To: motor design team
Subject: kick-off, 900 W servo motor

Our customer builds gantry axes for a large car maker, which reopens prices every year. He needs an AC servo motor with a built-in encoder, without brake or gearbox, and 20,000 of them a year. Factory cost has to start below 160 euros and fall by about 3% a year. Longer and shorter ratings will probably follow, and should reuse most of the tooling.

**Performance.** 900 W at 1000 rpm (8.59 N m), 19.3 N m peak, 2000 rpm top speed. The customer's 400 V amplifier supplies 3.8 A continuously and 8.5 A rms at peak. Motion must be smooth at creep speed. The encoder resolves 20 bits a turn, runs on 5 V, talks over RS-485, and tells the amplifier the rotor's magnetic position at power-on.

**Shaft loads.** 686 N radial, 47.5 mm in front of the mounting face, with 196 N axial. Bearings must last 20,000 h at 1000 rpm under both.

**Interfaces, fixed by the machine.**
- Flange 130 mm square, pilot 110 h7 and 6 mm high, four M8 screws on a 145 mm circle, tightened from behind.
- Shaft 22 h6, 70 mm long, keyway 8 mm wide and 45 mm long, M5 thread in the end.
- Power plug: MIL-DTL-5015 shell size 20, 1 1/4-18 thread, four contacts.
- Encoder plug: JN2 series, ten contacts.

**Room and mass.** At most 175 mm behind the mounting face. The body stays within the flange's square; connectors on one side may reach 130 mm from the axis. At most 7.5 kg.

**Environment.** Coolant mist and washing, up to 40 °C. IP67 with plugs fitted, except at the shaft. The shaft seal wears, so the customer's fitters must be able to change it without opening the motor.

Processes and suppliers are open.

---

**What the numbers ask for**

The continuous case is 8.59 N m on 3.8 A, so the winding must give at least 8.59 / 3.8 = 2.26 N m/A. The peak asks the same: 19.3 / 8.5 = 2.27. The worst mechanical case is the side load 47.5 mm in front of the face. The body must fit a 130 mm square, which sets the stator's diameter before anything else.

**Torque inside a 130 mm square**

A 118 mm stator leaves 6 mm of frame at the middle of each side. With a 66 mm bore and a 50 mm stack, rated torque needs a shear of 8.59 / (2π × 0.033² × 0.05) = 25 kPa at the bore, which magnets can give without forced cooling.

I weigh a distributed winding against one coil per tooth. With ten poles, a distributed winding with full-pitch coils needs at least thirty slots, 207 / 30 = 6.9 mm apart at the bore, and its coils cross at the ends. Twelve teeth with one coil each have no crossings, and their end turns reach only 9.5 mm beyond the stack. That wins on length, copper and labour.

Each tooth carries 98 turns of 0.8 mm wire, four coils in series per phase, in star. I estimate rated torque at 3.6 A with hot magnets. At 2000 rpm the winding then induces 8.59 × 209 / (1.73 × 3.6) = 288 V, and about 330 V cold. The 70 V left below 400 V must cover resistance and inductance, which I have yet to work out. At about 2 ohm a phase, copper loss is 3 × 3.6² × 2 = 78 W cold. I expect some 140 W in all when hot, leaving through frame and flange.

**Winding it cheaply**

In a closed ring the winding nozzle must travel inside the slot and takes up room that copper could use. Twelve loose teeth solve that but must be handled and lined up one by one. I take a third way: the die shears the yoke between the teeth and leaves a 0.6 mm hinge at the rim. The pack opens out straight, which leaves the nozzle 4 mm between finished coils at the yoke and 12 mm at the shoes, and rolls shut again. The cost aim decides this. The price is a small air joint at every parting.

Moulded PPS caps cover the tooth ends and creased polyester film lines the flanks. The film stands 3 mm out of the stack for creepage. A ring-shaped circuit board joins the coils, which saves splicing by hand.

**A rotor that runs evenly at creep speed**

Twelve teeth and ten poles cog 60 times a turn, every 6°. I split the magnets into two rows set 3° apart, so the two halves oppose each other. The keying tab of the rotor sheet sits 1.5° off a pole. One sheet therefore serves both rows: the second pack is the first turned over. The magnets are crowned, 4 mm thick in the middle and 1.6 mm at the edges, glued between small ribs and banded with glass tape. The band clears the stator by 0.5 mm.

**Frame: a cut length between two castings**

A die-cast frame 88.5 mm long would need draft: 1° is already 1.5 mm a side, to be machined away where the stator sits. It would also need a new die for each motor length. An extruded 6063 frame has fins and bolt ports for nothing and is simply sawn longer for the next rating. Front flange and rear bracket have pockets and ribs, so they are die-cast in A380 and turned only at their seats and joint faces. Aluminium throughout also holds the mass.

The frame is shrunk on the stator with 0.2 mm of interference. Aluminium outgrows steel by 118 × 11.4e-6 × 80 = 0.11 mm at 100 °C, so about 0.09 mm is left at nominal sizes. Four M5 bolts run through the frame into the flange. They are set like a pinwheel at 58 and 36 mm from the axes, outside the O-rings and clear of the mounting screws.

**Carrying the side load**

The bearing centres lie 13.5 and 99.5 mm behind the face. The front one takes 686 × 147 / 86 = 1170 N and the rear one 487 N. The shaft steps from 22 mm to a 28 mm seal land, so the front bearing's bore is 30 mm. A thin 30 x 47 x 9 bearing, rated about 7.3 kN, would last (7.3 / 1.17)³ = 243 million turns, or 4,000 h, and fails. A 6206 at 19.5 kN gives 77,000 h on radial load alone. With thrust and preload the equivalent load is 0.56 × 1.173 + 2 × 0.286 = 1.23 kN, and 66,000 h remain.

The front bearing is clamped in the flange and takes thrust both ways. The rear 6204 slides against a wave washer, so shaft and frame can lengthen by different amounts. The C45 shaft has its highest nominal bending stress at the step to 22 mm: 686 × 42 / 1045 = 28 MPa. Tripled for the sharp corner, with peak torsion, it makes √(83² + 3 × 28²) = 96 MPa, against some 250 MPa of fatigue strength.

The lip seal sits in the flange's nose and is open to the front. With the key jacked out by its M3 hole, the seal comes off over the shaft.

**Twenty bits behind a loaded shaft**

The cheapest encoder puts its disc straight on the motor shaft. But the rear bearing needs 0.02 mm of play to slide. A shift of 0.01 mm at the track radius of 14.5 mm reads as 0.69 mrad, over a hundred steps of 6 µrad, and it moves with the load. So the encoder gets its own spindle and two small bearings, and a spring-loaded Oldham coupling takes up the offset.

The disc has 2048 lines, each divided by 512, which makes 2^20 steps. Three more tracks give the magnets' position at power-on to within 30° electrical; the first edge that passes makes it exact. Flats and a peg let the coupling close at one angle only, and slots in the encoder's ears give 6° each way to phase it.

**Power in, water out**

A complete bought receptacle would need its own flange and seal. I cast the threaded shell in one with the connector box and buy only the sealed insert, held by a snap ring. Cost decides that too. The pins are clicked into the insert outside the shell, so each lead needs slack. It folds into a flat loop under the insert, which keeps the shell's top at 116 mm.

O-rings seal both frame joints, the encoder housing and the insert. Flat gaskets seal box, lid and signal receptacle. Under box and lid, metal pads set the gasket's squeeze at 20% and earth the covers.

**Order of assembly**

1. The bearing goes into the flange and its retainer is screwed down, before any magnet comes near.
2. The rotor is pressed into that bearing and secured from the front with a snap ring.
3. The frame with its wound stator is lowered over the rotor on a guide.
4. Bracket, tie bolts, earth lead and connector box follow.
5. The encoder is built and aligned apart, then set on the bracket, phased and covered.
6. Seal and key go in last.

**Check against the brief**

- Rated and peak torque, current and top speed: to be tested. The estimates take 3.6 of 3.8 A but, at peak, all 8.5 A; a field calculation must find a margin, or the stack grow.
- Smooth creep: to be tested.
- Encoder: wired for 5 V and RS-485; the main board's chips aren't drawn, so supply, link, resolution and noise are to be tested; the disc gives the start position to within 30° electrical, which costs up to 13% of torque until the first edge.
- Bearing life: fatigue life met by calculation, 66,000 h against 20,000 h at the front, which is the worse bearing; the grease's life in a hot motor is to be tested.
- Flange (pilot 110 h7, holes on 145 mm) and plug interfaces: met. Shaft: 22 mm over only 64.5 of its 70 mm; the seal, its land and the front bearing must move back 5.5 mm, unless the customer accepts it.
- Length 155.5 of 175 mm, connector reach 116 of 130 mm, body within 130 mm, mass 6.7 of 7.5 kg: met.
- IP67 and running at 40 °C: to be tested.
- Seal change from outside: met.
- Other lengths: met for frame section, sheets and castings; shaft, bolts, magnets and film parts change.
- Cost: not costed, so 160 euros and the 3% yearly fall are open until parts and labour are priced. The hinged stator, extruded frame, single rotor sheet and cast-in shell serve it.

Weak spots still open:
- At the worst tolerances I estimate only 0.015 mm of stator grip at 100 °C; if calculation shows that this can't hold 19.3 N m, the interference must rise.
- The winding has no temperature sensor, so the amplifier must protect it by current. The customer must confirm that it does, or a sensor be added.
- The coupling's plastic leaves may fall from 9 N to 3 N when hot and aged; they need stiffening unless 3 N is calculated to suffice at peak acceleration.
- The disc is centred to 0.002 mm, which is still 0.14 mrad once a turn, so accuracy is coarser than resolution; I must ask the customer what he needs.
- The rotor sheet has its own strip, though it would fit in the stator's bore, because our press makes one piece a stroke. That wastes steel; pricing must show whether a press that makes both at once would pay.

design.py (build123d, millimetres) builds the pieces and their assembly, and ends with product, the parts list, where each made piece names the folder of its shop programs. Its other words: bodies: what moves as one, the first standing still; joins: how the copies of a body hold; joints: a tree, each at 0 in the pose drawn; cables: drawn only; order: each copy with the way it comes from, and how far; show: about six seconds of the product at work; stands: false if it is held, hung or bolted down; mounted: what a wall, door or bench holds; in_place: wound, tied or threaded where it sits; yearly: how many are made in a year; spec: the ratings, loads, sizes and flows of such a product; drives: what moves each axis; tools: tool points with their payload; tolerances: datums, sizes and fits that matter, by piece. Part 1 of 3:

FILE: design.py
"""AC servo motor, 900 W, 1000 rpm, 400 V, 130 mm flange, with a 20-bit optical encoder."""

import math

from build123d import *


# ---- Main sizes. Depths count from the mounting face toward the encoder.
SQUARE, ACROSS_CORNERS = 130, 165
MOUNT_PCD, MOUNT_HOLE, WASHER_SEAT = 145, 9, 18
PILOT_D, PILOT_H = 110, 6  # h7
TIP = 70  # the shaft's projection
FLANGE_T, NECK_DEPTH, FRAME_DEPTH, BRACKET_DEPTH, LID_DEPTH, BODY_L = 12, 17, 105.5, 111.5, 149, 155.5
POWER_DEPTH, POWER_TOP = 77.5, 116
SIGNAL_DEPTH, SIGNAL_TOP = 133.5, 60
LEAD_IN = 0.5  # chamfer on bores, spigots and shaft ends
EDGE_BREAK = 0.3  # round the turned faces of flange, frame and bracket, where a hand meets them
PLAY, ENCODER_PLAY = 0.1, 0.04  # a spigot in its register; the encoder's is closer, to spare the coupling
FRAME_PLAY = 0.02  # the spigots of flange and bracket, js7 in the frame's H7 registers: they set the rotor true to stator and mounting face
GRIP, BALANCE_GRIP = 0.04, 0.08  # interference of the rotor packs, and of the stainless balance rings, which grow more than the shaft when hot
SHRINK_GRIP = 0.2  # the frame goes on the stator at 160 C, and still grips it at 100 C
BEARING_GRIP, SPINDLE_GRIP = 0.01, 0.004  # k5 seats
GLUE_GAP = 0.03  # bonded seats: the outer rings of the encoder's bearings, and both coupling hubs
CLEAR = {2: 2.4, 2.5: 2.9, 3: 3.4, 4: 4.5, 5: 5.5}  # clearance holes
PITCH = {2: 0.4, 2.5: 0.45, 3: 0.5, 4: 0.7, 5: 0.8}
GASKET_T, GASKET_GAP = 1.5, 1.2  # box and lid stand on pads of metal, so that their gaskets (50 Shore A) are squeezed by 20%
BEAD_H, BEAD_FROM, BEAD_W = 0.3, 0.6, 1  # a cast bead sinks 0.6 into each gasket: more than sheet, pads and face can stray together

# ---- Frame
FRAME_L = FRAME_DEPTH - NECK_DEPTH
LAND, NOTCH_FLOOR_R, NOTCH_FILLET = 42, (MOUNT_PCD - WASHER_SEAT) / 2, 2.5  # the corners are notched for the mounting screws
FIN_GROOVES = [(17, 20, 3.5), (22, 26, 5), (28, 33, 7.5), (35, 40, 11), (-20, -17, 3.5), (-26, -22, 5), (-33, -28, 3.5)]  # from, to, depth
BOX_GROOVES = [(27, 32, 4), (-32, -27, 4)]
GROOVE_R, FIN_R = 1, 0.6
TIE_AT = (58, 36)
TIES = [(TIE_AT[0], TIE_AT[1]), (-TIE_AT[1], TIE_AT[0]), (-TIE_AT[0], -TIE_AT[1]), (TIE_AT[1], -TIE_AT[0])]
VOIDS = [(TIE_AT[1], TIE_AT[0]), (-TIE_AT[1], -TIE_AT[0])]  # even out the walls
TIE_L, TIE_PORT = 110, 5.8  # ISO 273 coarse, as the frame's ports are extruded and not drilled
REGISTER_D, SPIGOT_H, SPIGOT_BORE = 122, 5, 116
STOP_BORE = 117  # the stator stops on this step
CORD, RING_GROOVE_D, RING_GROOVE_W, RING_GROOVE_AT = 1.5, 119.6, 2.1, 1.2  # O-rings
WINDOW_W, WINDOW_H, WINDOW_DEPTH = 20, 9, 93  # for the phase leads
GROMMET_WALL, GROMMET_NECK, GROMMET_LIP, GROMMET_BARB = 1.2, 6.9, 1, 0.6
PIN_D, PIN_L, PIN_Y, PIN_DEPTH = 4, 8, -6.7, 55.5  # a set screw, sealed in its thread, clocks the stator
EARTH_X, EARTH_DEPTH, BOX_TAP = 14.5, 85.5, 5.8
LUG_T, LUG_REACH, LUG_BARREL_D, LOCK_WASHER = 0.8, 11, 3.4, (7.6, 4.1, 0.9)  # ring terminal and spring washer, M4

# ---- Front flange
FLANGE_DRAFT, CORE_DRAFT = 1.2, 3
RIM_W, RECESS_DEPTH, NOSE_D, NOSE_H = 3.2, 1.5, 48, 5
WEB_T, RIB_W, RIB_DEPTH, HUB_D = 4, 3, 15, 70
SEAL_D, SEAL_OD, SEAL_W, SEAL_STOP_D, SEAL_STOP_T, SEAL_TOP = 28, 40, 7, 36, 1.5, 4  # the seal is changed from the front
FRONT_BEARING, FRONT_BALLS, FRONT_DEPTH = (30, 62, 16), (9, 9.5), 5.5  # 6206
SHOULDER_D = 55
RETAINER_D, RETAINER_T, RETAINER_PCD, RETAINER_BOSS_D, RETAINER_TAP = 87, 2, 76, 8, 10
NIP = 0.15  # the bearing stands proud of its hub, so that the retainer clamps it
BEARING_DEPTH = FRONT_DEPTH + FRONT_BEARING[2]
HUB_DEPTH = BEARING_DEPTH - NIP
LAND_WALL, LAND_POCKET_FROM, LAND_POCKET_DEPTH, LAND_PIN_AT, LAND_PIN_D = 2.3, 17, 13, (51.5, 37.7), 4  # core out the lands from the rear
CORNER_PIN_AT, CORNER_PIN_D, CORNER_SLOT, CORNER_SLOT_AT = (60.4, 45), 5, (9, 3), 63.2  # and the corners, round the washer's seat

# ---- Rear bracket
BRACKET_T, BRACKET_DRAFT = BRACKET_DEPTH - FRAME_DEPTH, 2
REAR_BEARING, REAR_BALLS, REAR_DEPTH = (20, 47, 14), (8, 7.9), 92.5  # 6204
WAVE_OD, WAVE_ID, WAVE_T, WAVE_H = 46.6, 39.2, 0.6, 2.2  # 3.94 high when free: 90 N of preload
REAR_HUB_D, REAR_HUB_H, REAR_BORE, REAR_POCKET, REAR_FLOAT = 54, 12, 32, 2, 0.02  # the outer ring slides in its seat
EAR_BOSS_H, EAR_TAP = 3, 5.9  # the housing's screws end in blind holes
PAD_D, PAD_H, PAD_BORE = 74, 2.5, 51  # centres the housing outside and the encoder inside

# ---- Stator: a chain of 12 teeth, 98 turns of 0.8 wire on each, star, 2 ohm a phase. With hot magnets it gives 8.59 N m at 3.6 A and 19.3 N m at 8.5 A;
# cold at 2000 rpm it induces 330 V. At the rating 140 W leave through frame and flange
TEETH, SHEET, SHEETS, STACK_DEPTH = 12, 0.5, 100, 36
STACK_L = SHEET * SHEETS
STATOR_D, STATOR_BORE, TOOTH_W, SHOE_AT, YOKE_AT, SLOT_GAP, SLOT_R = 118, 66, 10.5, 35, 52, 4, 0.5
BACK_GROOVE_W, BACK_GROOVE_AT, PEG_D, PEG_AT, PEG_L = 4.5, 56.5, 2.5, 53, 3
HINGE_W, HINGE_HOLE, PARTING = 0.5, 1, 0.02  # the yoke is sheared through between the teeth, up to a hinge at the rim; the cut is drawn with a width
HINGE_AT = STATOR_D / 2 - HINGE_W - HINGE_HOLE / 2
INTERLOCK_D, INTERLOCK_H, STATOR_INTERLOCK_AT, ROTOR_INTERLOCKS = 2, 0.25, 44, 5  # half-sheared pegs, by which the dies stack the sheets into packs
HALF_PITCH = math.radians(180 / TEETH)
STATOR_TURN = math.degrees(math.asin(-2 * PIN_Y / STATOR_D))  # brings a back groove under the set screw
RETAINER_ANGLES = [STATOR_TURN + 180 / TEETH + 120 * k for k in range(3)]  # the screws' heads lie between the coils
PIN_TIP = (BACK_GROOVE_AT + (PIN_Y + 0.38 * PIN_D) * math.sin(math.radians(STATOR_TURN))) / math.cos(math.radians(STATOR_TURN))  # on the groove's floor
FILM, LINER_OUT, LINER_FLAP = 0.25, 3, 4  # 3 of creepage or more from wire to core: at the stack's ends, the slot's mouth and the yoke's joints
SEPARATOR_W, SEPARATOR_L = 17, STACK_L + 4 * LINER_OUT
SADDLE_H, SADDLE_WALL, INNER_CHEEK, OUTER_CHEEK = LINER_OUT + 1, 1.5, (1.2, 14, 8.5), (1.6, 24, 10)  # cheeks: thickness, width, height
PILLAR_D, POST_D, POST_H, RESIN_DRAFT = 3.6, 1.8, 2.5, 1
END_TURN, WIRE_D, TAIL_AT = (4, 5.5), 0.8, (47, 6)  # end turns at the shoe and at the yoke: six layers of up to 18 turns
TAIL_OUT = 1  # the soldered ends are cropped; 3.9 of air is left to the bracket, where IEC 60664-1 asks for 3
BOARD_T = 1.6
RING_OD, RING_ID, RING_NOTCH_W, RING_NOTCH_AT = 111.4, 64, 26, 50.5
POST_HOLE, TAIL_HOLE, LEAD_HOLE, LEAD_PAD_R, LEAD_ANGLES, LEAD_D = 2, 1.2, 1.3, 35.5, (256, 265, 274), 1.8
RING_DEPTH, LEAD_BEND = STACK_DEPTH + STACK_L + OUTER_CHEEK[2], 5.6

# ---- Rotor: 10 poles in two rows, set off by half a cogging period
POLES, ROW_OFFSET = 10, 3
CORE_D, CORE_BORE, POLE_RIB_W, POLE_RIB_H = 56.5, 32, 1.4, 0.8
MAGNET_T, MAGNET_EDGE, BAND_T = 4, 1.6, 0.25
TAB_W, TAB_H = 4, 1.8
BALANCE_D, BALANCE_T, BALANCE_PCD, BALANCE_HOLE, BALANCE_HOLES = 61, 3, 46, 5, 10
BALANCE_BORE = CORE_BORE + GRIP - BALANCE_GRIP  # H7

# ---- Shaft
SHAFT_D, SHAFT_STEP = 22, 5.5  # h6
KEY_W, KEY_H, KEY_L, KEYWAY_DEPTH, KEYWAY_L, KEY_TURN = 8, 7, 41, 4, 45, 200  # DIN 6885
KEYWAY_W = KEY_W - 0.03  # P9
END_TAP, END_CENTRE_D, STUB_CENTRE_D = 12, 6.4, 3  # M5 in the tip, and the centres
SEAT_DEPTH, CLIP_GROOVE_D, CLIP_GROOVE_W, CLIP_T, CLIP_W = 2.7, 29, 1.6, 1.5, 2.3  # snap ring SW 30, which passes through the seal's seat
COLLAR_D, REAR_SHOULDER_D, STUB_D, STUB_FLAT = 36, 25, 8 - GLUE_GAP, 3.3
COLLAR_DEPTH, CORE_END = STACK_DEPTH - BALANCE_T, STACK_DEPTH + STACK_L + BALANCE_T
STUB_DEPTH = REAR_DEPTH + REAR_BEARING[2]

# ---- Oldham coupling, greased. Its lugs enter nothing but the slots, and a peg lets it close at one angle only
FORK_SPAN, FORK_T, FORK_COLLAR_D, FORK_COLLAR_H, FORK_LEAD_IN, LUG_W, LUG_FROM = 30, 5, 10.4, 0.5, 0.4, 4, 6.5
FORK_L = FORK_T + FORK_COLLAR_H
SLIDER_D, SLIDER_T, SLIDER_BORE, LUG_H, LUG_FLOAT = 16, 1.6, 10, 3, 0.6
LUG_POST_W, LEAF_T, LEAF_PAD_L, LEAF_PRELOAD = 1.6, 1, 4, 0.25  # a leaf, strained 0.8%, presses each lug's post on its slot's flank with 9 N (3 N hot and aged): no backlash
INDEX_D, INDEX_HOLE, INDEX_R, INDEX_ANGLE = 2, 3.4, 10, 45

# ---- Power connector box
BOX_W, BOX_FRONT, BOX_REAR, BOX_TOP, BOX_KNEE, BOX_R, BOX_WALL, BOX_DRAFT = 44, 30, 24.5, 100, 20, 2.5, 2.5, 1
BOX_BASE = SQUARE / 2 + GASKET_GAP
BOX_H, SHELL_TOP = BOX_TOP - BOX_BASE, POWER_TOP - BOX_BASE
BOX_SCREWS = [(x, y) for x in (-17.5, 17.5) for y in (-20, 20)]
BOX_POST_W, BOX_HOLE_FOOT, BOX_SCREW_L, BOX_NOTCH_W = 4.8, 5, 40, 4
SHELL_D, SHELL_TPI, SHELL_BORE, SHELL_DEEP = 31.75, 18, 27, 18.5  # MIL-DTL-5015 shell 20, thread 1 1/4-18 UNEF: 16 free for the nut, 18.5 for the barrel
SHELL_RELIEF_D, SHELL_RELIEF_W, SHELL_KEY_W, SHELL_KEY_H = 29.8, 2.2, 2.4, 1  # the relief lets the threading tool run out
THREAD_END = BOX_H + SHELL_RELIEF_W
INSERT_D, INSERT_L, INSERT_NOSE_D, INSERT_NOSE_L = 23, 5.5, 20, 2.5  # it goes in through the mouth, with its leads on
INSERT_TAIL_D, INSERT_TAIL_L, INSERT_FLAT, INSERT_GROOVE_D = 19, 2.7, 8.5, 20.6
INSERT_TOP = SHELL_TOP - SHELL_DEEP - INSERT_NOSE_L
SNAP_BORE, SNAP_GROOVE_D, SNAP_GROOVE_W, SNAP_T, SNAP_W = 24, 25, 1.3, 1.2, 1.75  # snap ring SB 24: it has no lugs, and stays 3.9 from the pins at any angle
RING_LEAD_IN, RING_LEAD_IN_R = 18, 1  # ISO 3601-2: the insert's O-ring passes the snap ring's bore and groove free, and a cone of this angle squeezes it
SOCKET_BOSS_H = INSERT_TOP - INSERT_L - 2
POWER_PIN_D, POWER_PIN_PITCH, POWER_PIN_FOOT, POWER_PIN_TOP = 2.4, 7.9, 22, SHELL_TOP - 1.5  # insert 20-4, size 12 pins; their crimp barrels lie inside it

# ---- Encoder housing and lid
GASKET_WEB, LID_NOTCH_W = 3.1, 3.4
HOUSING_L, HOUSING_R, HOUSING_BORE_R, HOUSING_DRAFT, BORE_DRAFT = LID_DEPTH - GASKET_GAP - BRACKET_DEPTH, 40, 36.3, 1.3, 1.6
FOOT_R, FOOT_H, EAR_D = 41.5, 11.2, 9.6
FOOT_RIB_D, FOOT_RIB_ANGLES = 4.6, (232, 308)
EARS = [(x, y) for x in (-37, 37) for y in (-24, 24)]
BOSS_D, INNER_BOSS_D = 11.2, 7.8
BOSSES = [(-37, 4), (37, 4), (0, 37)]
BLOCK_W, BLOCK_TO, BLOCK_SCREW = 26.6, 49.3, (0, -43.6)
LID_SCREWS, LID_TAP = [*BOSSES, BLOCK_SCREW], 4.5
BLOCK_POCKET_W, BLOCK_POCKET_TO, BLOCK_FLOOR, BLOCK_RIB_D, FOOT_POCKET = 20.8, 41.8, 15, 8.6, (41.5, 47, 10)  # the last: from y, to y, depth
BLOCK_POCKET_L, BLOCK_POCKET_R = 15, 1.5
WINDOW_DRAFT = 5  # on the sides of the block's pocket: its window to the bore then leans 3 degrees, and the die's halves shut there
SEAT_Y, SEAT_FROM, SIGNAL_HOLE, SIGNAL_SCREW_PITCH, SIGNAL_TAP = 48.4, 10, 12, 17, 4
SIGNAL_GASKET_T, SIGNAL_GAP = 0.5, 0.4
FOOT_RECESS_D, FOOT_RECESS_H = PAD_D + 2 * RING_GROOVE_W, 1.15  # for the O-ring round the pad
LID_T, LID_WALL, LID_EDGE_R, LID_EAR_T, LID_DRAFT, LID_LIP_H, LID_LIP_W = BODY_L - LID_DEPTH, 2.5, 1.2, 3, 2, 2.6, 1.8
SIGNAL_FLANGE, SIGNAL_FLANGE_T, SIGNAL_SHELL_D, SIGNAL_BORE, SIGNAL_BODY_L = 22, 2.3, 14, 12, 7  # JN2 receptacle, 10 pins
SIGNAL_PIN_D, SIGNAL_PIN_PITCH, SIGNAL_TAIL, SIGNAL_TAB = 0.8, 2.4, 2.5, (6, 2.2, 1.2)
SIGNAL_PINS = [(SIGNAL_PIN_PITCH * (k - (n - 1) / 2), SIGNAL_PIN_PITCH * row) for row, n in ((1, 3), (0, 4), (-1, 3)) for k in range(n)]

# ---- Encoder; heights count from the bracket's pad
ENCODER_DEPTH = BRACKET_DEPTH + PAD_H
ENCODER_D, BASE_H, BASE_STEP, BASE_WALL, BASE_SPIGOT_H, BASE_HUB_D = 52, 17.5, 1, 2.8, 1.2, 21
BASE_EAR_R, BASE_EAR_D, BASE_EAR_T, BASE_EAR_ANGLES = 30, 7.6, 3, (135, 315)
TRIM = 6  # degrees each way in the ears' slots, to phase it; tabs, flats and the stator's screw leave the disc within 5 of the magnets
SMALL_BEARING, SMALL_BEARING_GAP, BASE_LIP_D = (8, 16, 5), 1.5, 14  # 688; a weight on the lower outer ring preloads them while the glue sets
SMALL_BEARING_AT = BASE_H - 2 * SMALL_BEARING[2] - SMALL_BEARING_GAP
POST_R, POST_ANGLES, POST_BOSS_D, POST_BOSS_L = 22.5, (60, 180, 300), 5.6, 6.5
DISC_D, DISC_T, DISC_BORE, DISC_AT, DISC_FLANGE_D, DISC_FLANGE_T, TRACK_R = 33, 1, 10, 22, 16, 1.5, 14.5
DISC_FLAT, DISC_PLAY = 4, 0.1  # the flat lies at the index; in this play a side the tracks are centred on the running spindle to 0.002 before the glue is cured
SPINDLE_NECK_D, SPINDLE_FLAT, SPINDLE_OUT, SPINDLE_HOLE = 5, 1.8, 2.5, 5.5  # its tip stands through the main board, to be held while the coupling is closed
DETECTOR_R, DETECTOR_HALF_ANGLE, DETECTOR_SCREW_R, DETECTOR_SCREW_ANGLE = (10, 24), 48, 20, 37  # the screws lie beside the disc, so that it can be aligned to the tracks
DETECTOR_W, DETECTOR_T, DETECTOR_GAP = 5, 0.9, 0.5  # light within 0.5 degrees smears a line by 0.013 of its pitch of 0.044
DETECTOR_AT = DISC_AT - DETECTOR_GAP - DETECTOR_T - BOARD_T
LINK_NETS = ("POLE_W", "POLE_V", "POLE_U", "GND", "+5V", "LED", "SIN+", "SIN-", "COS+", "COS-", "INDEX")
LINK_PINS, LINK_PITCH, LINK_R, LINK_HOLE = len(LINK_NETS), 1.27, 21.5, 0.65
HOLDER_WALL, MAIN_BOARD_AT, LED_AT, LED_ARM_W, LED_ARM_T, LED_PITCH, LED_HOLE = 1.5, 30, 29, 8.4, 2, 2.54, 0.7
LED_D, LED_FLANGE_D, LED_FLANGE_T, LED_CAN_L, LENS_D, LENS_H = 4.7, 5.4, 0.5, 4.2, 4, 1  # TO-46
HOLDER_H, LED_ARM_TOP, HOLDER_DRAFT = MAIN_BOARD_AT - BASE_H + BASE_STEP, LED_AT - LED_FLANGE_T - BASE_H + BASE_STEP, 0.6
MAIN_HOLE, DETECTOR_HOLE = 2.7, 2.4
SOCKET, SOCKET_Y, PLUG_OUT, PLUG_PITCH, HARNESS_D = (9.5, 4.2, 4.25), -22.2, 2.5, 1.25, 0.8  # JST GH, 5 ways


def polar(r, degrees):
    return r * math.cos(math.radians(degrees)), r * math.sin(math.radians(degrees))


def lean(height, degrees):
    return height * math.tan(math.radians(degrees))


def outline(*corners, plane=Plane.XY):
    """A face through corners (x, y), or (x, y, radius) where one is rounded."""
    with BuildSketch(plane) as sketch:
        with BuildLine():
            Polyline(*[c[:2] for c in corners], close=True)
        make_face()
        for x, y, radius in (c for c in corners if len(c) > 2):
            fillet(sketch.vertices().sort_by_distance((x, y, 0))[0], radius)
    return sketch.sketch


def half_section(*corners):
    """Corners (radius, z) of a round piece."""
    return outline(*corners, plane=Plane.XZ)


def drafted(sketch, amount, degrees):
    """A level sketch extruded along z, with sides that lean in by that angle (out, if it is negative)."""
    foot = Plane((0, 0, sketch.vertices()[0].Z), z_dir=(0, 0, math.copysign(1, amount)))
    prisms = [Solid.extrude(face, (0, 0, amount)) for face in sketch.faces()]
    return [prism.draft(prism.faces().filter_by(Plane.XY, reverse=True), foot, degrees) for prism in prisms]


def level_face(part, z):
    """The largest one at that height."""
    return part.faces().filter_by(Plane.XY).filter_by_position(Axis.Z, z - 0.01, z + 0.01).sort_by(SortBy.AREA)[-1]


def spigot_corners(z, way):
    """The spigot that enters the frame, from its root at z, with its O-ring groove."""
    r, floor, far = (REGISTER_D - FRAME_PLAY) / 2, RING_GROOVE_D / 2, RING_GROOVE_AT + RING_GROOVE_W
    steps = [(r, 0), (r, RING_GROOVE_AT), (floor, RING_GROOVE_AT), (floor, far), (r, far), (r, SPIGOT_H - LEAD_IN), (r - LEAD_IN, SPIGOT_H)]
    return [(radius, z + way * h) for radius, h in steps]


def corner_notch():
    inside = math.sqrt(NOTCH_FLOOR_R**2 - LAND**2)
    with BuildSketch() as notch:
        with Locations((LAND, LAND)):
            Rectangle(LAND, LAND, align=Align.MIN)
        Circle(NOTCH_FLOOR_R, mode=Mode.SUBTRACT)
        fillet([notch.vertices().sort_by_distance(at)[0] for at in ((LAND, inside, 0), (inside, LAND, 0))], NOTCH_FILLET)
    return notch.sketch


def frame_outline():
    """The finned section that frame and rear bracket share."""
    with BuildSketch() as section:
        Rectangle(SQUARE, SQUARE)
        with PolarLocations(0, 4):
            add(corner_notch(), mode=Mode.SUBTRACT)
        for turn, grooves in ((0, FIN_GROOVES), (90, BOX_GROOVES)):
            for start, end, depth in grooves:
                with PolarLocations(0, 2, turn), Locations((-SQUARE / 2, (start + end) / 2)):
                    RectangleRounded(2 * depth, end - start, GROOVE_R, mode=Mode.SUBTRACT)
        fillet([v for v in section.vertices() if max(abs(v.X), abs(v.Y)) > SQUARE / 2 - 0.01], FIN_R)
    return section.sketch


def flange_outline():
    with BuildSketch() as plate:
        Rectangle(SQUARE, SQUARE)
        Circle(ACROSS_CORNERS / 2, mode=Mode.INTERSECT)
    return plate.sketch


def land_pockets():
    """Two on each side; the one beside a tie bolt is shorter, and has a core pin beyond it."""
    with BuildSketch(Plane.XY.offset(-NECK_DEPTH)) as pockets:
        for start, end in ((LAND_POCKET_FROM, TIE_AT[1] - 2 * LAND_WALL), (LAND_WALL - LAND, -LAND_POCKET_FROM)):
            with PolarLocations(SQUARE / 2 - LAND_WALL, 4), Locations((0, start)):
                Rectangle(LAND / 2, end - start, align=(Align.MAX, Align.MIN))
        Circle(REGISTER_D / 2 + 0.8, mode=Mode.SUBTRACT)
        fillet(pockets.vertices(), 1.2)
        with PolarLocations(0, 4), Locations(LAND_PIN_AT):
            Circle(LAND_PIN_D / 2)
    return pockets.sketch


def corner_pockets():
    with BuildSketch(Plane.XY.offset(-FLANGE_T)) as pins:
        with PolarLocations(0, 4), Locations(CORNER_PIN_AT, CORNER_PIN_AT[::-1]):
            Circle(CORNER_PIN_D / 2)
    with BuildSketch(Plane.XY.offset(-NECK_DEPTH)) as slots:
        with PolarLocations(CORNER_SLOT_AT, 4, 45):
            SlotOverall(*CORNER_SLOT, rotation=90)
    return [*drafted(pins.sketch, FLANGE_T - WEB_T, CORE_DRAFT), *drafted(slots.sketch, NECK_DEPTH - FLANGE_T + WEB_T + 1, CORE_DRAFT)]


def flange_body():
    floor, rim = -RECESS_DEPTH - WEB_T, PILOT_D / 2 - RIM_W
    slope, end = lean(HUB_DEPTH + floor, CORE_DRAFT), -NECK_DEPTH - SPIGOT_H
    with BuildPart() as flange:
        add(drafted(flange_outline(), -NECK_DEPTH, FLANGE_DRAFT))
        with BuildSketch(Plane.XY.offset(-NECK_DEPTH)):
            with PolarLocations(0, 4):
                add(corner_notch())
        extrude(amount=NECK_DEPTH - FLANGE_T, taper=CORE_DRAFT, mode=Mode.SUBTRACT)
        # pilot ring, with the recess and the nose for the shaft seal
        revolve(half_section((0, 0), (PILOT_D / 2, 0), (PILOT_D / 2, PILOT_H - LEAD_IN), (PILOT_D / 2 - LEAD_IN, PILOT_H), (0, PILOT_H)), Axis.Z)
        revolve(half_section((0, NOSE_H), (NOSE_D / 2, NOSE_H), (NOSE_D / 2 + 0.5, -RECESS_DEPTH, 1.5), (rim - 0.5, -RECESS_DEPTH, 1.5), (rim, PILOT_H), (0, PILOT_H)), Axis.Z, mode=Mode.SUBTRACT)
        # spigot, bearing hub and the ribbed pocket between them
        revolve(half_section((0, -NECK_DEPTH), *spigot_corners(-NECK_DEPTH, -1), (0, end)), Axis.Z)
        revolve(half_section((0, -HUB_DEPTH), (HUB_D / 2, -HUB_DEPTH), (HUB_D / 2 + slope / 2, floor, 2), (SPIGOT_BORE / 2 - slope / 2, floor, 2), (SPIGOT_BORE / 2, end), (0, end)), Axis.Z, mode=Mode.SUBTRACT)
        with BuildSketch(Plane.XY.offset(-RIB_DEPTH), mode=Mode.PRIVATE) as ribs:
            with PolarLocations((HUB_D + SPIGOT_BORE) / 4, 6, RETAINER_ANGLES[0]):
                Rectangle((SPIGOT_BORE - HUB_D) / 2 + 2, RIB_W)
        add(drafted(ribs.sketch, RIB_DEPTH + floor + 1, -CORE_DRAFT))
        with PolarLocations(RETAINER_PCD / 2, 3, RETAINER_ANGLES[0]), Locations((0, 0, -HUB_DEPTH)):
            Cone(RETAINER_BOSS_D / 2, RETAINER_BOSS_D / 2 + slope / 2, HUB_DEPTH + floor + 1, align=(Align.CENTER, Align.CENTER, Align.MIN))
        add(drafted(land_pockets(), LAND_POCKET_DEPTH, CORE_DRAFT), mode=Mode.SUBTRACT)
        add(corner_pockets(), mode=Mode.SUBTRACT)
        # seal seat and bearing seat
        revolve(half_section((0, NOSE_H), *seal_seat_corners(), *flange_bore_corners(), (0, -HUB_DEPTH)), Axis.Z, mode=Mode.SUBTRACT)
        with PolarLocations(MOUNT_PCD / 2, 4, 45):
            Hole(MOUNT_HOLE / 2)
        with Locations(*TIES):
            Hole(5 / 2)
        with Locations(Plane.XY.offset(-HUB_DEPTH)), PolarLocations(RETAINER_PCD / 2, 3, RETAINER_ANGLES[0]):
            add(tapped_hole(4, RETAINER_TAP), mode=Mode.SUBTRACT)
    return flange.part


def make_front_flange():
    with BuildPart() as flange:
        add(flange_body())
        # the mounting face's outline and the mouths of its holes, then the inside of the pilot ring
        face = level_face(flange.part, 0)
        mouths = face.inner_wires().sort_by(SortBy.LENGTH)[:-1]
        chamfer(face.outer_wire().edges() + mouths.edges(), EDGE_BREAK)
        chamfer(level_face(flange.part, PILOT_H).inner_wires()[0].edges(), EDGE_BREAK)
    return flange.part


def seal_seat_corners():
    seat, floor = SEAL_OD / 2, SEAL_TOP - SEAL_W
    return [(seat + LEAD_IN, NOSE_H), (seat, NOSE_H - 2 * LEAD_IN), (seat, floor), (SEAL_STOP_D / 2, floor)]


def flange_bore_corners():
    """From the seal's stop to the end of the hub."""
    seat, stop = FRONT_BEARING[1] / 2, SEAL_TOP - SEAL_W - SEAL_STOP_T
    return [(SEAL_STOP_D / 2, stop), (SHOULDER_D / 2, stop), (SHOULDER_D / 2, -FRONT_DEPTH), (seat, -FRONT_DEPTH), (seat, LEAD_IN - HUB_DEPTH), (seat + LEAD_IN, -HUB_DEPTH)]


def drilled_depth(d, tapped):
    return tapped + 2 * PITCH[d]


def tapped_hole(d, tapped):
    """A blind thread from z = 0 along +z, with the rest of its core hole and the drill's point."""
    core, deep = (d - PITCH[d]) / 2, drilled_depth(d, tapped)
    with BuildPart() as hole:
        revolve(half_section((0, 0), (d / 2, 0), (d / 2, tapped), (core, tapped), (core, deep), (0, deep + lean(core, 20))), Axis.Z)
    return hole.part


def frame_bore_corners():
    register, step, deep = REGISTER_D / 2, NECK_DEPTH - STACK_DEPTH, SPIGOT_H + LEAD_IN
    return [(register + LEAD_IN, 0), (register, -LEAD_IN), (register, -deep), (STOP_BORE / 2, -deep), (STOP_BORE / 2, step), (STATOR_D / 2, step),
            (STATOR_D / 2, deep + LEAD_IN - FRAME_L), (register, deep - FRAME_L), (register, LEAD_IN - FRAME_L), (register + LEAD_IN, -FRAME_L)]


def make_frame():
    with BuildPart() as frame:
        extrude(frame_outline(), amount=-FRAME_L)
        for z in (0, -FRAME_L):
            chamfer(level_face(frame.part, z).outer_wire().edges(), EDGE_BREAK)
        with Locations(*TIES, *VOIDS):
            Hole(TIE_PORT / 2)
        revolve(half_section((0, 0), *frame_bore_corners(), (0, -FRAME_L)), Axis.Z, mode=Mode.SUBTRACT)
        # under the box and inside its gasket: lead window and M4 earth thread; the box's own M3 threads are blind
        with BuildSketch(Plane.XZ.offset(SQUARE / 2)):
            with Locations((0, NECK_DEPTH - WINDOW_DEPTH)):
                SlotOverall(WINDOW_W, WINDOW_H)
            with Locations((EARTH_X, NECK_DEPTH - EARTH_DEPTH)):
                Circle(4 / 2)
        extrude(amount=-SQUARE / 4, mode=Mode.SUBTRACT)
        with Locations(*[Location((x, -SQUARE / 2, NECK_DEPTH - POWER_DEPTH + y), (-90, 0, 0)) for x, y in BOX_SCREWS]):
            add(tapped_hole(3, BOX_TAP), mode=Mode.SUBTRACT)
        with Locations(Plane((-SQUARE / 2, PIN_Y, NECK_DEPTH - PIN_DEPTH), z_dir=(-1, 0, 0))):
            CounterSinkHole(PIN_D / 2, PIN_D / 2 + LEAD_IN, SQUARE / 4, 90)
    return frame.part


def bracket_bore_corners():
    seat, floor = (REAR_BEARING[1] + REAR_FLOAT) / 2, FRAME_DEPTH - STUB_DEPTH - WAVE_H
    return [(seat + LEAD_IN, REAR_HUB_H), (seat, REAR_HUB_H - LEAD_IN), (seat, floor), (REAR_BORE / 2, floor), (REAR_BORE / 2, -BRACKET_T)]


def bracket_pad_corners():
    outer, inner, top, edge = (PAD_D - PLAY) / 2, PAD_BORE / 2, -BRACKET_T - PAD_H, 0.3
    return [(outer, -BRACKET_T), (outer, top + edge), (outer - edge, top), (inner + edge, top), (inner, top + edge), (inner, -BRACKET_T)]


def encoder_screws():
    """Where the encoder's ears lie on the bracket, which sees them mirrored."""
    return [polar(BASE_EAR_R, 180 - angle) for angle in BASE_EAR_ANGLES]


def bracket_body():
    hub, wall = REAR_HUB_D / 2, SPIGOT_BORE / 2
    with BuildPart() as bracket:
        add(drafted(frame_outline(), -BRACKET_T, BRACKET_DRAFT))
        # spigot, bearing hub and the ribbed pocket between them
        revolve(half_section((0, 0), *spigot_corners(0, 1), (hub + 1, SPIGOT_H), (hub + 1, REAR_HUB_H), (0, REAR_HUB_H)), Axis.Z)
        slope = lean(REAR_HUB_H + REAR_POCKET, CORE_DRAFT)
        revolve(half_section((hub, REAR_HUB_H), (hub + slope, -REAR_POCKET, 1.5), (wall - slope, -REAR_POCKET, 1.5), (wall + slope, REAR_HUB_H)), Axis.Z, mode=Mode.SUBTRACT)
        with BuildSketch(mode=Mode.PRIVATE) as ribs:
            with PolarLocations((hub + wall) / 2, 6):
                Rectangle(wall - hub + 1, RIB_W)
        add(drafted(ribs.sketch, -REAR_POCKET - 0.5, -2 * CORE_DRAFT))
        with Locations(*[(x, y, EAR_BOSS_H) for x, y in EARS]):
            Cone(EAR_D / 2, EAR_D / 2 - 0.5, EAR_BOSS_H + REAR_POCKET + 0.5, align=(Align.CENTER, Align.CENTER, Align.MAX))
        revolve(half_section(*bracket_pad_corners()), Axis.Z)
        revolve(half_section((0, REAR_HUB_H), *bracket_bore_corners(), (0, -BRACKET_T)), Axis.Z, mode=Mode.SUBTRACT)
        with Locations(*TIES):
            Hole(CLEAR[5] / 2)
        with Locations(*[(x, y, -BRACKET_T) for x, y in EARS]):
            add(tapped_hole(4, EAR_TAP), mode=Mode.SUBTRACT)
        with Locations(*encoder_screws()):
            Hole(3 / 2)
    return bracket.part


def make_rear_bracket():
    with BuildPart() as bracket:
        add(bracket_body())
        for z in (0, -BRACKET_T):
            chamfer(level_face(bracket.part, z).outer_wire().edges(), EDGE_BREAK)
    return bracket.part


def make_bearing_retainer():
    with BuildPart() as retainer:
        with BuildSketch():
            Circle(RETAINER_D / 2)
            Circle(SHOULDER_D / 2, mode=Mode.SUBTRACT)
            with PolarLocations(RETAINER_PCD / 2, 3):
                Circle(CLEAR[4] / 2, mode=Mode.SUBTRACT)
        extrude(amount=RETAINER_T)
    return retainer.part


def across_slot(corners):
    """Corners beside the tooth on +x, followed by their images beside the next tooth."""
    c, s = math.cos(2 * HALF_PITCH), math.sin(2 * HALF_PITCH)
    return [*corners, *[(x * c + y * s, x * s - y * c, *r) for x, y, *r in reversed(corners) if abs(y - x * math.tan(HALF_PITCH)) > 1e-6]]


def beside_slot_middle(x, gap):
    return x * math.tan(HALF_PITCH) - gap / 2 / math.cos(HALF_PITCH)


def slot_corners():
    mouth = STATOR_BORE / 2 - 3
    return across_slot([(mouth, beside_slot_middle(mouth, SLOT_GAP), SLOT_R), (SHOE_AT, beside_slot_middle(SHOE_AT, SLOT_GAP), SLOT_R), (SHOE_AT, TOOTH_W / 2, SLOT_R),
                        (YOKE_AT, TOOTH_W / 2, SLOT_R), (YOKE_AT, beside_slot_middle(YOKE_AT, 0), SLOT_R)])


def back_groove_corners():
    return [(x, y * BACK_GROOVE_W / 2, SLOT_R) for x, y in ((BACK_GROOVE_AT, -1), (STATOR_D / 2 + 1, -1), (STATOR_D / 2 + 1, 1), (BACK_GROOVE_AT, 1))]


def interlock():
    """A half-sheared peg above the sheet, and the pit that it leaves below."""
    return [Solid.make_cylinder(INTERLOCK_D / 2, INTERLOCK_H, Plane.XY.offset(z)) for z in (SHEET, 0)]


def joint_angles():
    """The first has no hinge: there the chain ends."""
    return [(k + 0.5) * 360 / TEETH for k in range(TEETH)]


def make_stator_lamination():
    """Twelve hinged teeth, stamped as a ring."""
    slot, groove, (peg, pit) = outline(*slot_corners()), outline(*back_groove_corners()), interlock()
    with BuildPart() as sheet:
        with BuildSketch():
            Circle((STATOR_D + SHRINK_GRIP) / 2)
            Circle(STATOR_BORE / 2, mode=Mode.SUBTRACT)
            with PolarLocations(0, TEETH):
                add(slot, mode=Mode.SUBTRACT)
                add(groove, mode=Mode.SUBTRACT)
            with PolarLocations(PEG_AT, TEETH):
                Circle(PEG_D / 2, mode=Mode.SUBTRACT)
            with PolarLocations(HINGE_AT, TEETH, joint_angles()[0]):
                Circle(HINGE_HOLE / 2, mode=Mode.SUBTRACT)
                Rectangle(HINGE_AT - YOKE_AT, PARTING, align=(Align.MAX, Align.CENTER), mode=Mode.SUBTRACT)
            with PolarLocations(HINGE_AT, 1, joint_angles()[0]):
                Rectangle(2 * HINGE_HOLE, HINGE_HOLE, align=(Align.MIN, Align.CENTER), mode=Mode.SUBTRACT)
        extrude(amount=SHEET)
        with PolarLocations(STATOR_INTERLOCK_AT, TEETH):
            add(peg)
            add(pit, mode=Mode.SUBTRACT)
    return sheet.part


def liner_corners(inset=0):
    """Round one side of a coil: flap, shoe, flank, yoke, flap."""
    r, flank, (dx, dy) = SLOT_R - inset, TOOTH_W / 2 + inset, polar(LINER_FLAP, 180 / TEETH)
    shoe, yoke, gap = SHOE_AT + inset, YOKE_AT - inset, FILM + 2 * inset
    tips = [(x + way * dx + inset * math.sin(HALF_PITCH), beside_slot_middle(x, FILM) + way * dy - inset * math.cos(HALF_PITCH)) for x, way in ((SHOE_AT, 1), (YOKE_AT, -1))]
    return [tips[0], (shoe, beside_slot_middle(shoe, gap), r), (shoe, flank, r), (yoke, flank, r), (yoke, beside_slot_middle(yoke, gap), r), tips[1]]


def make_slot_liner():
    """One on each flank of a tooth. The winder holds its creased flaps open, and they close over the finished coil."""
    length = STACK_L + 2 * LINER_OUT
    with BuildPart() as liner:
        extrude(outline(*liner_corners(), *reversed(liner_corners(FILM)), plane=Plane.XY.offset(-length / 2)), amount=length, dir=(0, 0, 1))
    return liner.part


def make_phase_separator():
    with BuildPart() as strip:
        with BuildSketch():
            RectangleRounded(SEPARATOR_W, SEPARATOR_L, 1)
        extrude(amount=FILM)
    return strip.part


def saddle_pocket():
    """Cores the saddle out, and clears the last sheet's interlock."""
    with BuildSketch() as pocket:
        with Locations((SHOE_AT + FILM, 0)):
            RectangleRounded(PEG_AT - PILLAR_D / 2 - SHOE_AT - 1, TOOTH_W - 2 * SADDLE_WALL, 1, align=(Align.MIN, Align.CENTER))
    return pocket.sketch


def make_tooth_insulator():
    with BuildPart() as cap:
        with BuildSketch(Plane.YZ.offset(SHOE_AT - INNER_CHEEK[0] / 2)):
            Trapezoid(TOOTH_W, SADDLE_H, 90 - RESIN_DRAFT, align=(Align.CENTER, Align.MIN))
        extrude(amount=YOKE_AT - SHOE_AT + INNER_CHEEK[0])
        fillet(cap.edges().filter_by(Axis.X).group_by(Axis.Z)[-1], SADDLE_H - LINER_OUT)
        for x, (t, w, h) in ((SHOE_AT - INNER_CHEEK[0], INNER_CHEEK), (YOKE_AT, OUTER_CHEEK)):
            with BuildSketch():
                with Locations((x + t / 2, 0)):
                    Rectangle(t, w)
            extrude(amount=h, taper=RESIN_DRAFT)
        extrude(saddle_pocket(), amount=SADDLE_H - SADDLE_WALL, taper=2 * RESIN_DRAFT, mode=Mode.SUBTRACT)
        # the pillar carries the connection board; the peg enters the stack
        peg, post, top, r = PEG_D / 2 - 0.05, POST_D / 2, OUTER_CHEEK[2], PILLAR_D / 2
        with BuildSketch(Plane.XZ):
            with Locations((PEG_AT, 0)):
                Polygon((0, -PEG_L), (peg - 0.3, -PEG_L), (peg - 0.03, 0.5 - PEG_L), (peg, 0), (r, 0), (r - lean(top, RESIN_DRAFT), top), (post, top), (post - 0.1, top + POST_H), (0, top + POST_H), align=None)
        revolve(axis=Axis((PEG_AT, 0, 0), (0, 0, 1)))
    return cap.part


def make_coil():
    window = STACK_L + 2 * SADDLE_H
    start, end = SHOE_AT + FILM, PEG_AT - PILLAR_D / 2
    with BuildPart() as coil:
        for x, turn in zip((start, end), END_TURN):
            with BuildSketch(Plane.YZ.offset(x)):
                RectangleRounded(2 * beside_slot_middle(x, 4 * FILM), window + 2 * turn, turn + 1)
        loft()
        with BuildSketch(Plane.YZ.offset(start)):
            RectangleRounded(TOOTH_W + 2 * FILM, window, SADDLE_H - LINER_OUT)
        extrude(amount=end - start, mode=Mode.SUBTRACT)
        fillet(coil.faces().sort_by(Axis.X)[0].inner_wires()[0].edges(), FILM)
        # both ends of the wire stand through the connection board
        with BuildSketch(Plane.XY.offset(-window / 2 - 1)):
            with Locations((TAIL_AT[0], TAIL_AT[1]), (TAIL_AT[0], -TAIL_AT[1])):
                Circle(WIRE_D / 2)
        extrude(amount=SADDLE_H + 1 - OUTER_CHEEK[2] - BOARD_T - TAIL_OUT)
    return coil.part


def make_connection_board():
    with BuildPart() as board:
        with BuildSketch():
            Circle(RING_OD / 2)
            with Locations((0, -RING_NOTCH_AT)):
                RectangleRounded(RING_NOTCH_W, 20, 2, align=(Align.CENTER, Align.MAX), mode=Mode.SUBTRACT)
            Circle(RING_ID / 2, mode=Mode.SUBTRACT)
            for holes, d in ((ring_posts(), POST_HOLE), (coil_tails(), TAIL_HOLE), ([polar(LEAD_PAD_R, a) for a in LEAD_ANGLES], LEAD_HOLE)):
                with Locations(*holes):
                    Circle(d / 2, mode=Mode.SUBTRACT)
        extrude(amount=BOARD_T)
    return board.part


def tooth_angles():
    return [STATOR_TURN + k * 360 / TEETH for k in range(TEETH)]


def ring_posts():
    return [at for at in (polar(PEG_AT, a) for a in tooth_angles()) if at[1] > -RING_NOTCH_AT]


def coil_tails():
    aside = math.degrees(math.atan2(TAIL_AT[1], TAIL_AT[0]))
    return [polar(math.hypot(*TAIL_AT), a + side * aside) for a in tooth_angles() for side in (-1, 1)]


def rotor_rim():
    with BuildSketch() as rim:
        Circle(CORE_D / 2)
        with PolarLocations(CORE_D / 2, POLES, 180 / POLES + ROW_OFFSET / 2):
            RectangleRounded(2 * POLE_RIB_H, POLE_RIB_W, SHEET / 2)
    return rim.sketch


def rotor_bore():
    with BuildSketch() as bore:
        Circle(CORE_BORE / 2)
        with Locations((CORE_BORE / 2, 0)):
            RectangleRounded(2 * TAB_H, TAB_W - 0.1, SHEET, mode=Mode.SUBTRACT)
    return bore.sketch


def make_rotor_lamination():
    """The tab lies half the rows' offset from a pole, so that the second pack is the first one turned over."""
    # it has a strip of its own and doesn't come from the stator's bore, as the press gives one piece a stroke
    peg, pit = interlock()
    with BuildPart() as sheet:
        extrude(rotor_rim(), amount=SHEET)
        extrude(rotor_bore(), amount=SHEET, mode=Mode.SUBTRACT)
        with PolarLocations(BALANCE_PCD / 2, ROTOR_INTERLOCKS):
            add(peg)
            add(pit, mode=Mode.SUBTRACT)
    return sheet.part


def make_magnet():
    r = CORE_D / 2
    half = lambda radius: 180 / POLES - math.degrees(math.asin((POLE_RIB_W / 2 + 0.05) / radius))
    foot, edge = half(r), half(r + MAGNET_EDGE)
    with BuildPart() as magnet:
        with BuildSketch():
            with BuildLine():
                ThreePointArc(polar(r, -foot), (r, 0), polar(r, foot))
                Line(polar(r, foot), polar(r + MAGNET_EDGE, edge))
                ThreePointArc(polar(r + MAGNET_EDGE, edge), (r + MAGNET_T, 0), polar(r + MAGNET_EDGE, -edge))
                Line(polar(r + MAGNET_EDGE, -edge), polar(r, -foot))
            make_face()
        extrude(amount=STACK_L / 2)
    return magnet.part


def make_ring(outer, inner, length):
    with BuildPart() as ring:
        with BuildSketch():
            Circle(outer / 2)
            Circle(inner / 2, mode=Mode.SUBTRACT)
        extrude(amount=length)
    return ring.part


def make_magnet_band():
    return make_ring(CORE_D + 2 * (MAGNET_T + BAND_T), CORE_D + 2 * MAGNET_T, STACK_L)


def make_balance_ring():
    with BuildPart() as ring:
        with BuildSketch():
            Circle(BALANCE_D / 2)
            Circle(BALANCE_BORE / 2, mode=Mode.SUBTRACT)
            with PolarLocations(BALANCE_PCD / 2, BALANCE_HOLES):
                Circle(BALANCE_HOLE / 2, mode=Mode.SUBTRACT)  # take the balancing putty, and clear the last sheet's interlocks
        extrude(amount=BALANCE_T)
        chamfer(ring.edges().filter_by(GeomType.CIRCLE).filter_by(lambda e: abs(e.radius - BALANCE_BORE / 2) < 0.01).sort_by(Axis.Z)[-1], LEAD_IN)
    return ring.part


def shaft_front_corners():
    """From the tip to the collar."""
    end, land, seat = SHAFT_D / 2, SEAL_D / 2, (FRONT_BEARING[0] + BEARING_GRIP) / 2
    return [(end - LEAD_IN, TIP), (end, TIP - LEAD_IN), (end, SHAFT_STEP), (land - 1, SHAFT_STEP), (land, SHAFT_STEP - 2), (land, -SEAT_DEPTH), (seat - 0.3, -SEAT_DEPTH), (seat, -SEAT_DEPTH - 0.3),
            (seat, -BEARING_DEPTH), (COLLAR_D / 2, -BEARING_DEPTH)]


def shaft_rear_corners():
    """From the collar to the coupling's stub."""
    core, seat, stub, end = (CORE_BORE + GRIP) / 2, (REAR_BEARING[0] + BEARING_GRIP) / 2, STUB_D / 2, -STUB_DEPTH - FORK_L
    return [(COLLAR_D / 2, -COLLAR_DEPTH), (core, -COLLAR_DEPTH), (core, 0.3 - CORE_END), (core - 0.3, -CORE_END), (REAR_SHOULDER_D / 2, -CORE_END), (REAR_SHOULDER_D / 2, -REAR_DEPTH),
            (seat, -REAR_DEPTH), (seat, LEAD_IN - STUB_DEPTH), (seat - LEAD_IN, -STUB_DEPTH), (stub, -STUB_DEPTH), (stub, end + LEAD_IN), (stub - LEAD_IN, end)]


def make_shaft():
    end = -STUB_DEPTH - FORK_L
    with BuildPart() as shaft:
        revolve(half_section((0, TIP), *shaft_front_corners(), *shaft_rear_corners(), (0, end)), Axis.Z)
        with Locations((0, 0, -FRONT_DEPTH)):
            add(make_ring(COLLAR_D, CLIP_GROOVE_D, CLIP_GROOVE_W), mode=Mode.SUBTRACT)
        # output keyway, open at the tip; keyway for the laminations' tabs; flat for the coupling
        with BuildSketch(Plane.YZ.offset(SHAFT_D / 2 - KEYWAY_DEPTH)):
            with Locations((0, TIP)):
                SlotOverall(2 * KEYWAY_L, KEYWAY_W, rotation=90)
        extrude(amount=KEY_H, mode=Mode.SUBTRACT)
        with BuildSketch(Plane.YZ.offset(CORE_BORE / 2 - TAB_H - 0.2)):
            with Locations((0, -CORE_END)):
                SlotOverall(2 * (CORE_END - STACK_DEPTH + TAB_W / 2), TAB_W, rotation=90)
        extrude(amount=TAB_W, mode=Mode.SUBTRACT)
        with Locations((STUB_FLAT, 0, end)):
            Box(STUB_D, STUB_D, FORK_L, align=(Align.MIN, Align.CENTER, Align.MIN), mode=Mode.SUBTRACT)
        with Locations(Location((0, 0, TIP), (180, 0, 0))):
            add(tapped_hole(5, END_TAP), mode=Mode.SUBTRACT)
        for z, way, d in ((TIP, -1, END_CENTRE_D), (end, 1, STUB_CENTRE_D)):
            revolve(half_section((0, z), (d / 2, z), (0, z + way * lean(d / 2, 60))), Axis.Z, mode=Mode.SUBTRACT)
    return shaft.part


def make_key():
    with BuildPart() as key:
        Box(KEY_H, KEY_W, KEY_L, align=(Align.MIN, Align.CENTER, Align.CENTER))
        chamfer(key.edges(), 0.3)
        with Locations(Plane.YZ.offset(KEY_H)):
            Hole(3 / 2)  # M3, to jack it out
    return key.part


def fork_outline():
    with BuildSketch() as fork:
        Circle(FORK_SPAN / 2)
        with PolarLocations(FORK_SPAN / 2, 2):
            RectangleRounded(FORK_SPAN - 2 * LUG_FROM, LUG_W, 0.8, mode=Mode.SUBTRACT)
    return fork.sketch


def make_coupling_hub():
    with BuildPart() as hub:
        extrude(fork_outline(), amount=FORK_T)
        chamfer(hub.edges().group_by(Axis.Z)[0], FORK_LEAD_IN)
        with Locations(polar(INDEX_R, INDEX_ANGLE)):
            Hole(INDEX_HOLE / 2)
        with Locations((0, 0, FORK_T)):
            Cone(FORK_COLLAR_D / 2 + 0.1, FORK_COLLAR_D / 2, FORK_COLLAR_H, align=(Align.CENTER, Align.CENTER, Align.MIN))
        with BuildSketch():
            Circle((STUB_D + GLUE_GAP) / 2)
            with Locations((STUB_FLAT + GLUE_GAP, 0)):  # the flat that drives it
                Rectangle(STUB_D, STUB_D, align=(Align.MIN, Align.CENTER), mode=Mode.SUBTRACT)
        extrude(amount=FORK_L, mode=Mode.SUBTRACT)
    return hub.part


def lug_pair(start):
    """Two hairpins along x, from that radius outward: a stiff post, and beside it a leaf whose pad is sloped to lie flat on the slot's flank."""
    end, flank, root = FORK_SPAN / 2, LUG_W / 2, SLIDER_D / 2
    back, heel = flank - LEAF_PRELOAD, end - LEAF_PAD_L
    with BuildSketch() as pair:
        add(outline((start, -flank), (end, -flank), (end, LUG_POST_W - flank), (root, LUG_POST_W - flank, 0.5), (root, back - LEAF_T, 0.5), (end, back - LEAF_T),
                    (end, flank + LEAF_PRELOAD), (heel, flank + LEAF_PRELOAD / 4), (heel - 0.8, back), (start, back)))
        mirror(about=Plane.YZ)
    return pair.sketch

def make_coupling_slider():
    with BuildPart() as slider:
        add(make_ring(SLIDER_D, SLIDER_BORE, SLIDER_T))
        for z, way, turn in ((SLIDER_T, 1, 0), (0, -1, 90)):
            extrude(Rot(0, 0, turn) * lug_pair(LUG_FROM), amount=SLIDER_T, dir=(0, 0, 1))
            extrude(Location((0, 0, z), (0, 0, turn)) * lug_pair(LUG_FROM + LUG_FLOAT), amount=LUG_H, dir=(0, 0, way))
        with BuildSketch():
            with PolarLocations(INDEX_R - INDEX_D / 2, 1, INDEX_ANGLE):
                SlotCenterToCenter(INDEX_D, 1.6 * INDEX_D)
        extrude(amount=SLIDER_T)
        with Locations((*polar(INDEX_R, INDEX_ANGLE), SLIDER_T / 2)):
            Cylinder(INDEX_D / 2, SLIDER_T + 2 * LUG_H)
        levels = slider.edges().group_by(Axis.Z)
        chamfer(levels[0] + levels[-1], 0.3)
    return slider.part


def make_lead_grommet():
    """Lines the frame's window; its barb catches inside the bore."""
    with BuildPart() as grommet:
        for z, height, out in ((0, GROMMET_LIP, GROMMET_WALL), (0, -GROMMET_NECK, 0), (-GROMMET_NECK, -GROMMET_LIP, GROMMET_BARB)):
            with BuildSketch(Plane.XY.offset(z)):
                SlotOverall(WINDOW_W + 2 * out, WINDOW_H + 2 * out)
                SlotOverall(WINDOW_W - 2 * GROMMET_WALL, WINDOW_H - 2 * GROMMET_WALL, mode=Mode.SUBTRACT)
            extrude(amount=height)
        chamfer(grommet.faces().sort_by(Axis.Z)[0].outer_wire().edges(), GROMMET_BARB)
    return grommet.part


def beside_screws(screws, start, width):
    """Strips that run from each screw (x, y, heading) out past the rim: the pads under a cover."""
    with BuildSketch() as strips:
        with Locations(*[Location((x, y), heading) for x, y, heading in screws]), Locations((start, 0)):
            Rectangle(10, width, align=(Align.MIN, Align.CENTER))
    return strips.sketch


def gasket_notches(screws, width):
    """The gasket passes inside each screw, and leaves its pad free."""
    with BuildSketch() as notches:
        add(beside_screws(screws, 0, width))
        with Locations(*[screw[:2] for screw in screws]):
            Circle(width / 2)
    return notches.sketch


def sealing_bead(window):
    """Runs all round a gasket's window."""
    outer, inner = [offset(window, amount, mode=Mode.PRIVATE) for amount in (BEAD_FROM + BEAD_W, BEAD_FROM)]
    return outer - inner


def box_screws():
    return [(x, y, 0 if x > 0 else 180) for x, y in BOX_SCREWS]


def lid_screws():
    return [(x, y, math.degrees(math.atan2(y, x))) for x, y in LID_SCREWS]


def box_outline(inset):
    with BuildSketch() as section:
        with Locations((0, inset - BOX_REAR)):
            RectangleRounded(BOX_W - 2 * inset, BOX_FRONT + BOX_REAR - 2 * inset, max(BOX_R - inset, 1), align=(Align.CENTER, Align.MIN))
    return section.sketch


def box_body(inset, height, degrees):
    """A block with draft and round corners, whose front wall slopes up to a knee."""
    wall = lambda z: BOX_REAR - inset - lean(z, degrees)
    with BuildPart() as body:
        extrude(outline((-wall(0), 0), (BOX_FRONT - inset, 0), (wall(BOX_KNEE), BOX_KNEE, 20), (wall(height), height), (-wall(height), height), plane=Plane.YZ), amount=BOX_W / 2 - inset, both=True)
        draft(body.faces().filter_by(Plane.YZ), Plane.XY, degrees)
        fillet(body.edges().filter_by(lambda edge: edge.bounding_box().size.Z > 1), max(BOX_R - inset, 1))
    return body.part


def shell_corners():
    """The threaded shell, from its rim down to the box. The plug's own ring seals on the rim."""
    r, relief = SHELL_D / 2, SHELL_RELIEF_D / 2
    return [(r - 0.9, SHELL_TOP), (r, SHELL_TOP - 0.9), (r, THREAD_END), (relief, THREAD_END), (relief, BOX_H)]


def insert_seat_corners():
    """From the floor of the plug's mouth: the snap ring's bore, the O-ring's lead-in with its rounded end, and the seat."""
    bore, seat, floor = SNAP_BORE / 2, INSERT_D / 2, SHELL_TOP - SHELL_DEEP
    cone = lean(bore - seat, 90 - RING_LEAD_IN)
    return [(bore + lean(LEAD_IN, RING_LEAD_IN), floor), (bore, floor - LEAD_IN), (bore, INSERT_TOP), (seat, INSERT_TOP - cone, RING_LEAD_IN_R), (seat, INSERT_TOP - INSERT_L)]


def make_connector_box():
    roof, floor, bead = BOX_H - BOX_WALL, SHELL_TOP - SHELL_DEEP, sealing_bead(box_window())
    with BuildPart() as room:
        add(box_body(BOX_WALL, roof, BORE_DRAFT + 0.2))
        with BuildSketch(mode=Mode.PRIVATE) as posts:
            with Locations(*[(x + math.copysign(10 - BOX_POST_W, x), y + math.copysign(10 - BOX_POST_W, y)) for x, y in BOX_SCREWS]):
                RectangleRounded(20, 20, BOX_POST_W)
        add(drafted(posts.sketch, roof, -BORE_DRAFT - 0.2), mode=Mode.SUBTRACT)
        with Locations((0, 0, SOCKET_BOSS_H)):
            Cone(SHELL_D / 2 - 0.5, SHELL_D / 2, roof - SOCKET_BOSS_H, align=(Align.CENTER, Align.CENTER, Align.MIN), mode=Mode.SUBTRACT)
    with BuildPart() as box:
        add(box_body(0, BOX_H, BOX_DRAFT))
        fillet(box.edges().group_by(Axis.Z)[-1], 0.8)
        add(room.part, mode=Mode.SUBTRACT)
        revolve(half_section((0, SHELL_TOP), *shell_corners(), (0, BOX_H)), Axis.Z)
        # the plug's mouth with its polarising key
        with BuildSketch(Plane.XY.offset(SHELL_TOP), mode=Mode.PRIVATE) as mouth:
            Circle(SHELL_BORE / 2 + lean(SHELL_DEEP, 1))
            with Locations((0, -SHELL_BORE / 2)):
                Rectangle(SHELL_KEY_W, 2 * SHELL_KEY_H, mode=Mode.SUBTRACT)
        add(drafted(mouth.sketch, -SHELL_DEEP, 1), mode=Mode.SUBTRACT)
        # seat of the contact insert: a shoulder takes the plug's push, a flat clocks it and a snap ring holds it
        add(drafted(insert_tail(0.25).moved(Location((0, 0, SOCKET_BOSS_H))), INSERT_TOP - INSERT_L - SOCKET_BOSS_H, CORE_DRAFT), mode=Mode.SUBTRACT)
        revolve(half_section((0, floor), *insert_seat_corners(), (0, INSERT_TOP - INSERT_L)), Axis.Z, mode=Mode.SUBTRACT)
        with Locations((0, 0, INSERT_TOP)):
            Cylinder(SNAP_GROOVE_D / 2, SNAP_GROOVE_W, align=(Align.CENTER, Align.CENTER, Align.MIN), mode=Mode.SUBTRACT)
        with Locations(*BOX_SCREWS):
            Cone(BOX_HOLE_FOOT / 2, CLEAR[3] / 2, BOX_H, align=(Align.CENTER, Align.CENTER, Align.MIN), mode=Mode.SUBTRACT)
        # bare pads stop the gasket's squeeze and earth the box
        with BuildSketch():
            add(beside_screws(box_screws(), BOX_HOLE_FOOT / 2 + 0.1, BOX_NOTCH_W - 0.4))
            add(box_outline(0.1), mode=Mode.INTERSECT)
        extrude(amount=-GASKET_GAP)
        extrude(bead, amount=BEAD_H, dir=(0, 0, -1))
    return box.part


def insert_tail(play=0):
    with BuildSketch() as tail:
        Circle(INSERT_TAIL_D / 2 + play)
        with Locations((0, -INSERT_FLAT - play)):
            Rectangle(INSERT_D, INSERT_D, align=(Align.CENTER, Align.MAX), mode=Mode.SUBTRACT)
    return tail.sketch


def box_window():
    rim = BOX_NOTCH_W / 2 + GASKET_WEB
    with BuildSketch() as window:
        add(box_outline(BOX_WALL + 0.2))
        with Locations(*[(x + math.copysign(10 - rim, x), y + math.copysign(10 - rim, y)) for x, y in BOX_SCREWS]):
            RectangleRounded(20, 20, rim, mode=Mode.SUBTRACT)
    return window.sketch


def make_box_gasket():
    with BuildPart() as gasket:
        with BuildSketch():
            add(box_outline(-0.6))
            add([box_window(), gasket_notches(box_screws(), BOX_NOTCH_W)], mode=Mode.SUBTRACT)
        extrude(amount=GASKET_T)
    return gasket.part


def make_power_insert():
    body, nose, groove, land = (INSERT_D - PLAY) / 2, INSERT_NOSE_D / 2, INSERT_GROOVE_D / 2, (INSERT_L - RING_GROOVE_W) / 2
    with BuildPart() as insert:
        revolve(half_section((0, INSERT_NOSE_L), (nose, INSERT_NOSE_L), (nose, 0), (body, 0), (body, -land), (groove, -land), (groove, land - INSERT_L), (body, land - INSERT_L),
                             (body, 0.3 - INSERT_L), (body - 0.3, -INSERT_L), (0, -INSERT_L)), Axis.Z)
        extrude(insert_tail(), amount=-INSERT_L - INSERT_TAIL_L)
        with GridLocations(POWER_PIN_PITCH, POWER_PIN_PITCH, 2, 2):
            Hole(POWER_PIN_D / 2)
    return insert.part


def make_contact(d, length, barrel=0):
    """A pin along +z with a round tip and, at its foot, a barrel that is crimped on the lead."""
    with BuildPart() as pin:
        Cylinder(d / 2, length, align=(Align.CENTER, Align.CENTER, Align.MIN))
        fillet(pin.edges().sort_by(Axis.Z)[-1], 0.45 * d)
        if barrel:
            Cylinder(d / 3, barrel, align=(Align.CENTER, Align.CENTER, Align.MIN), mode=Mode.SUBTRACT)
    return pin.part
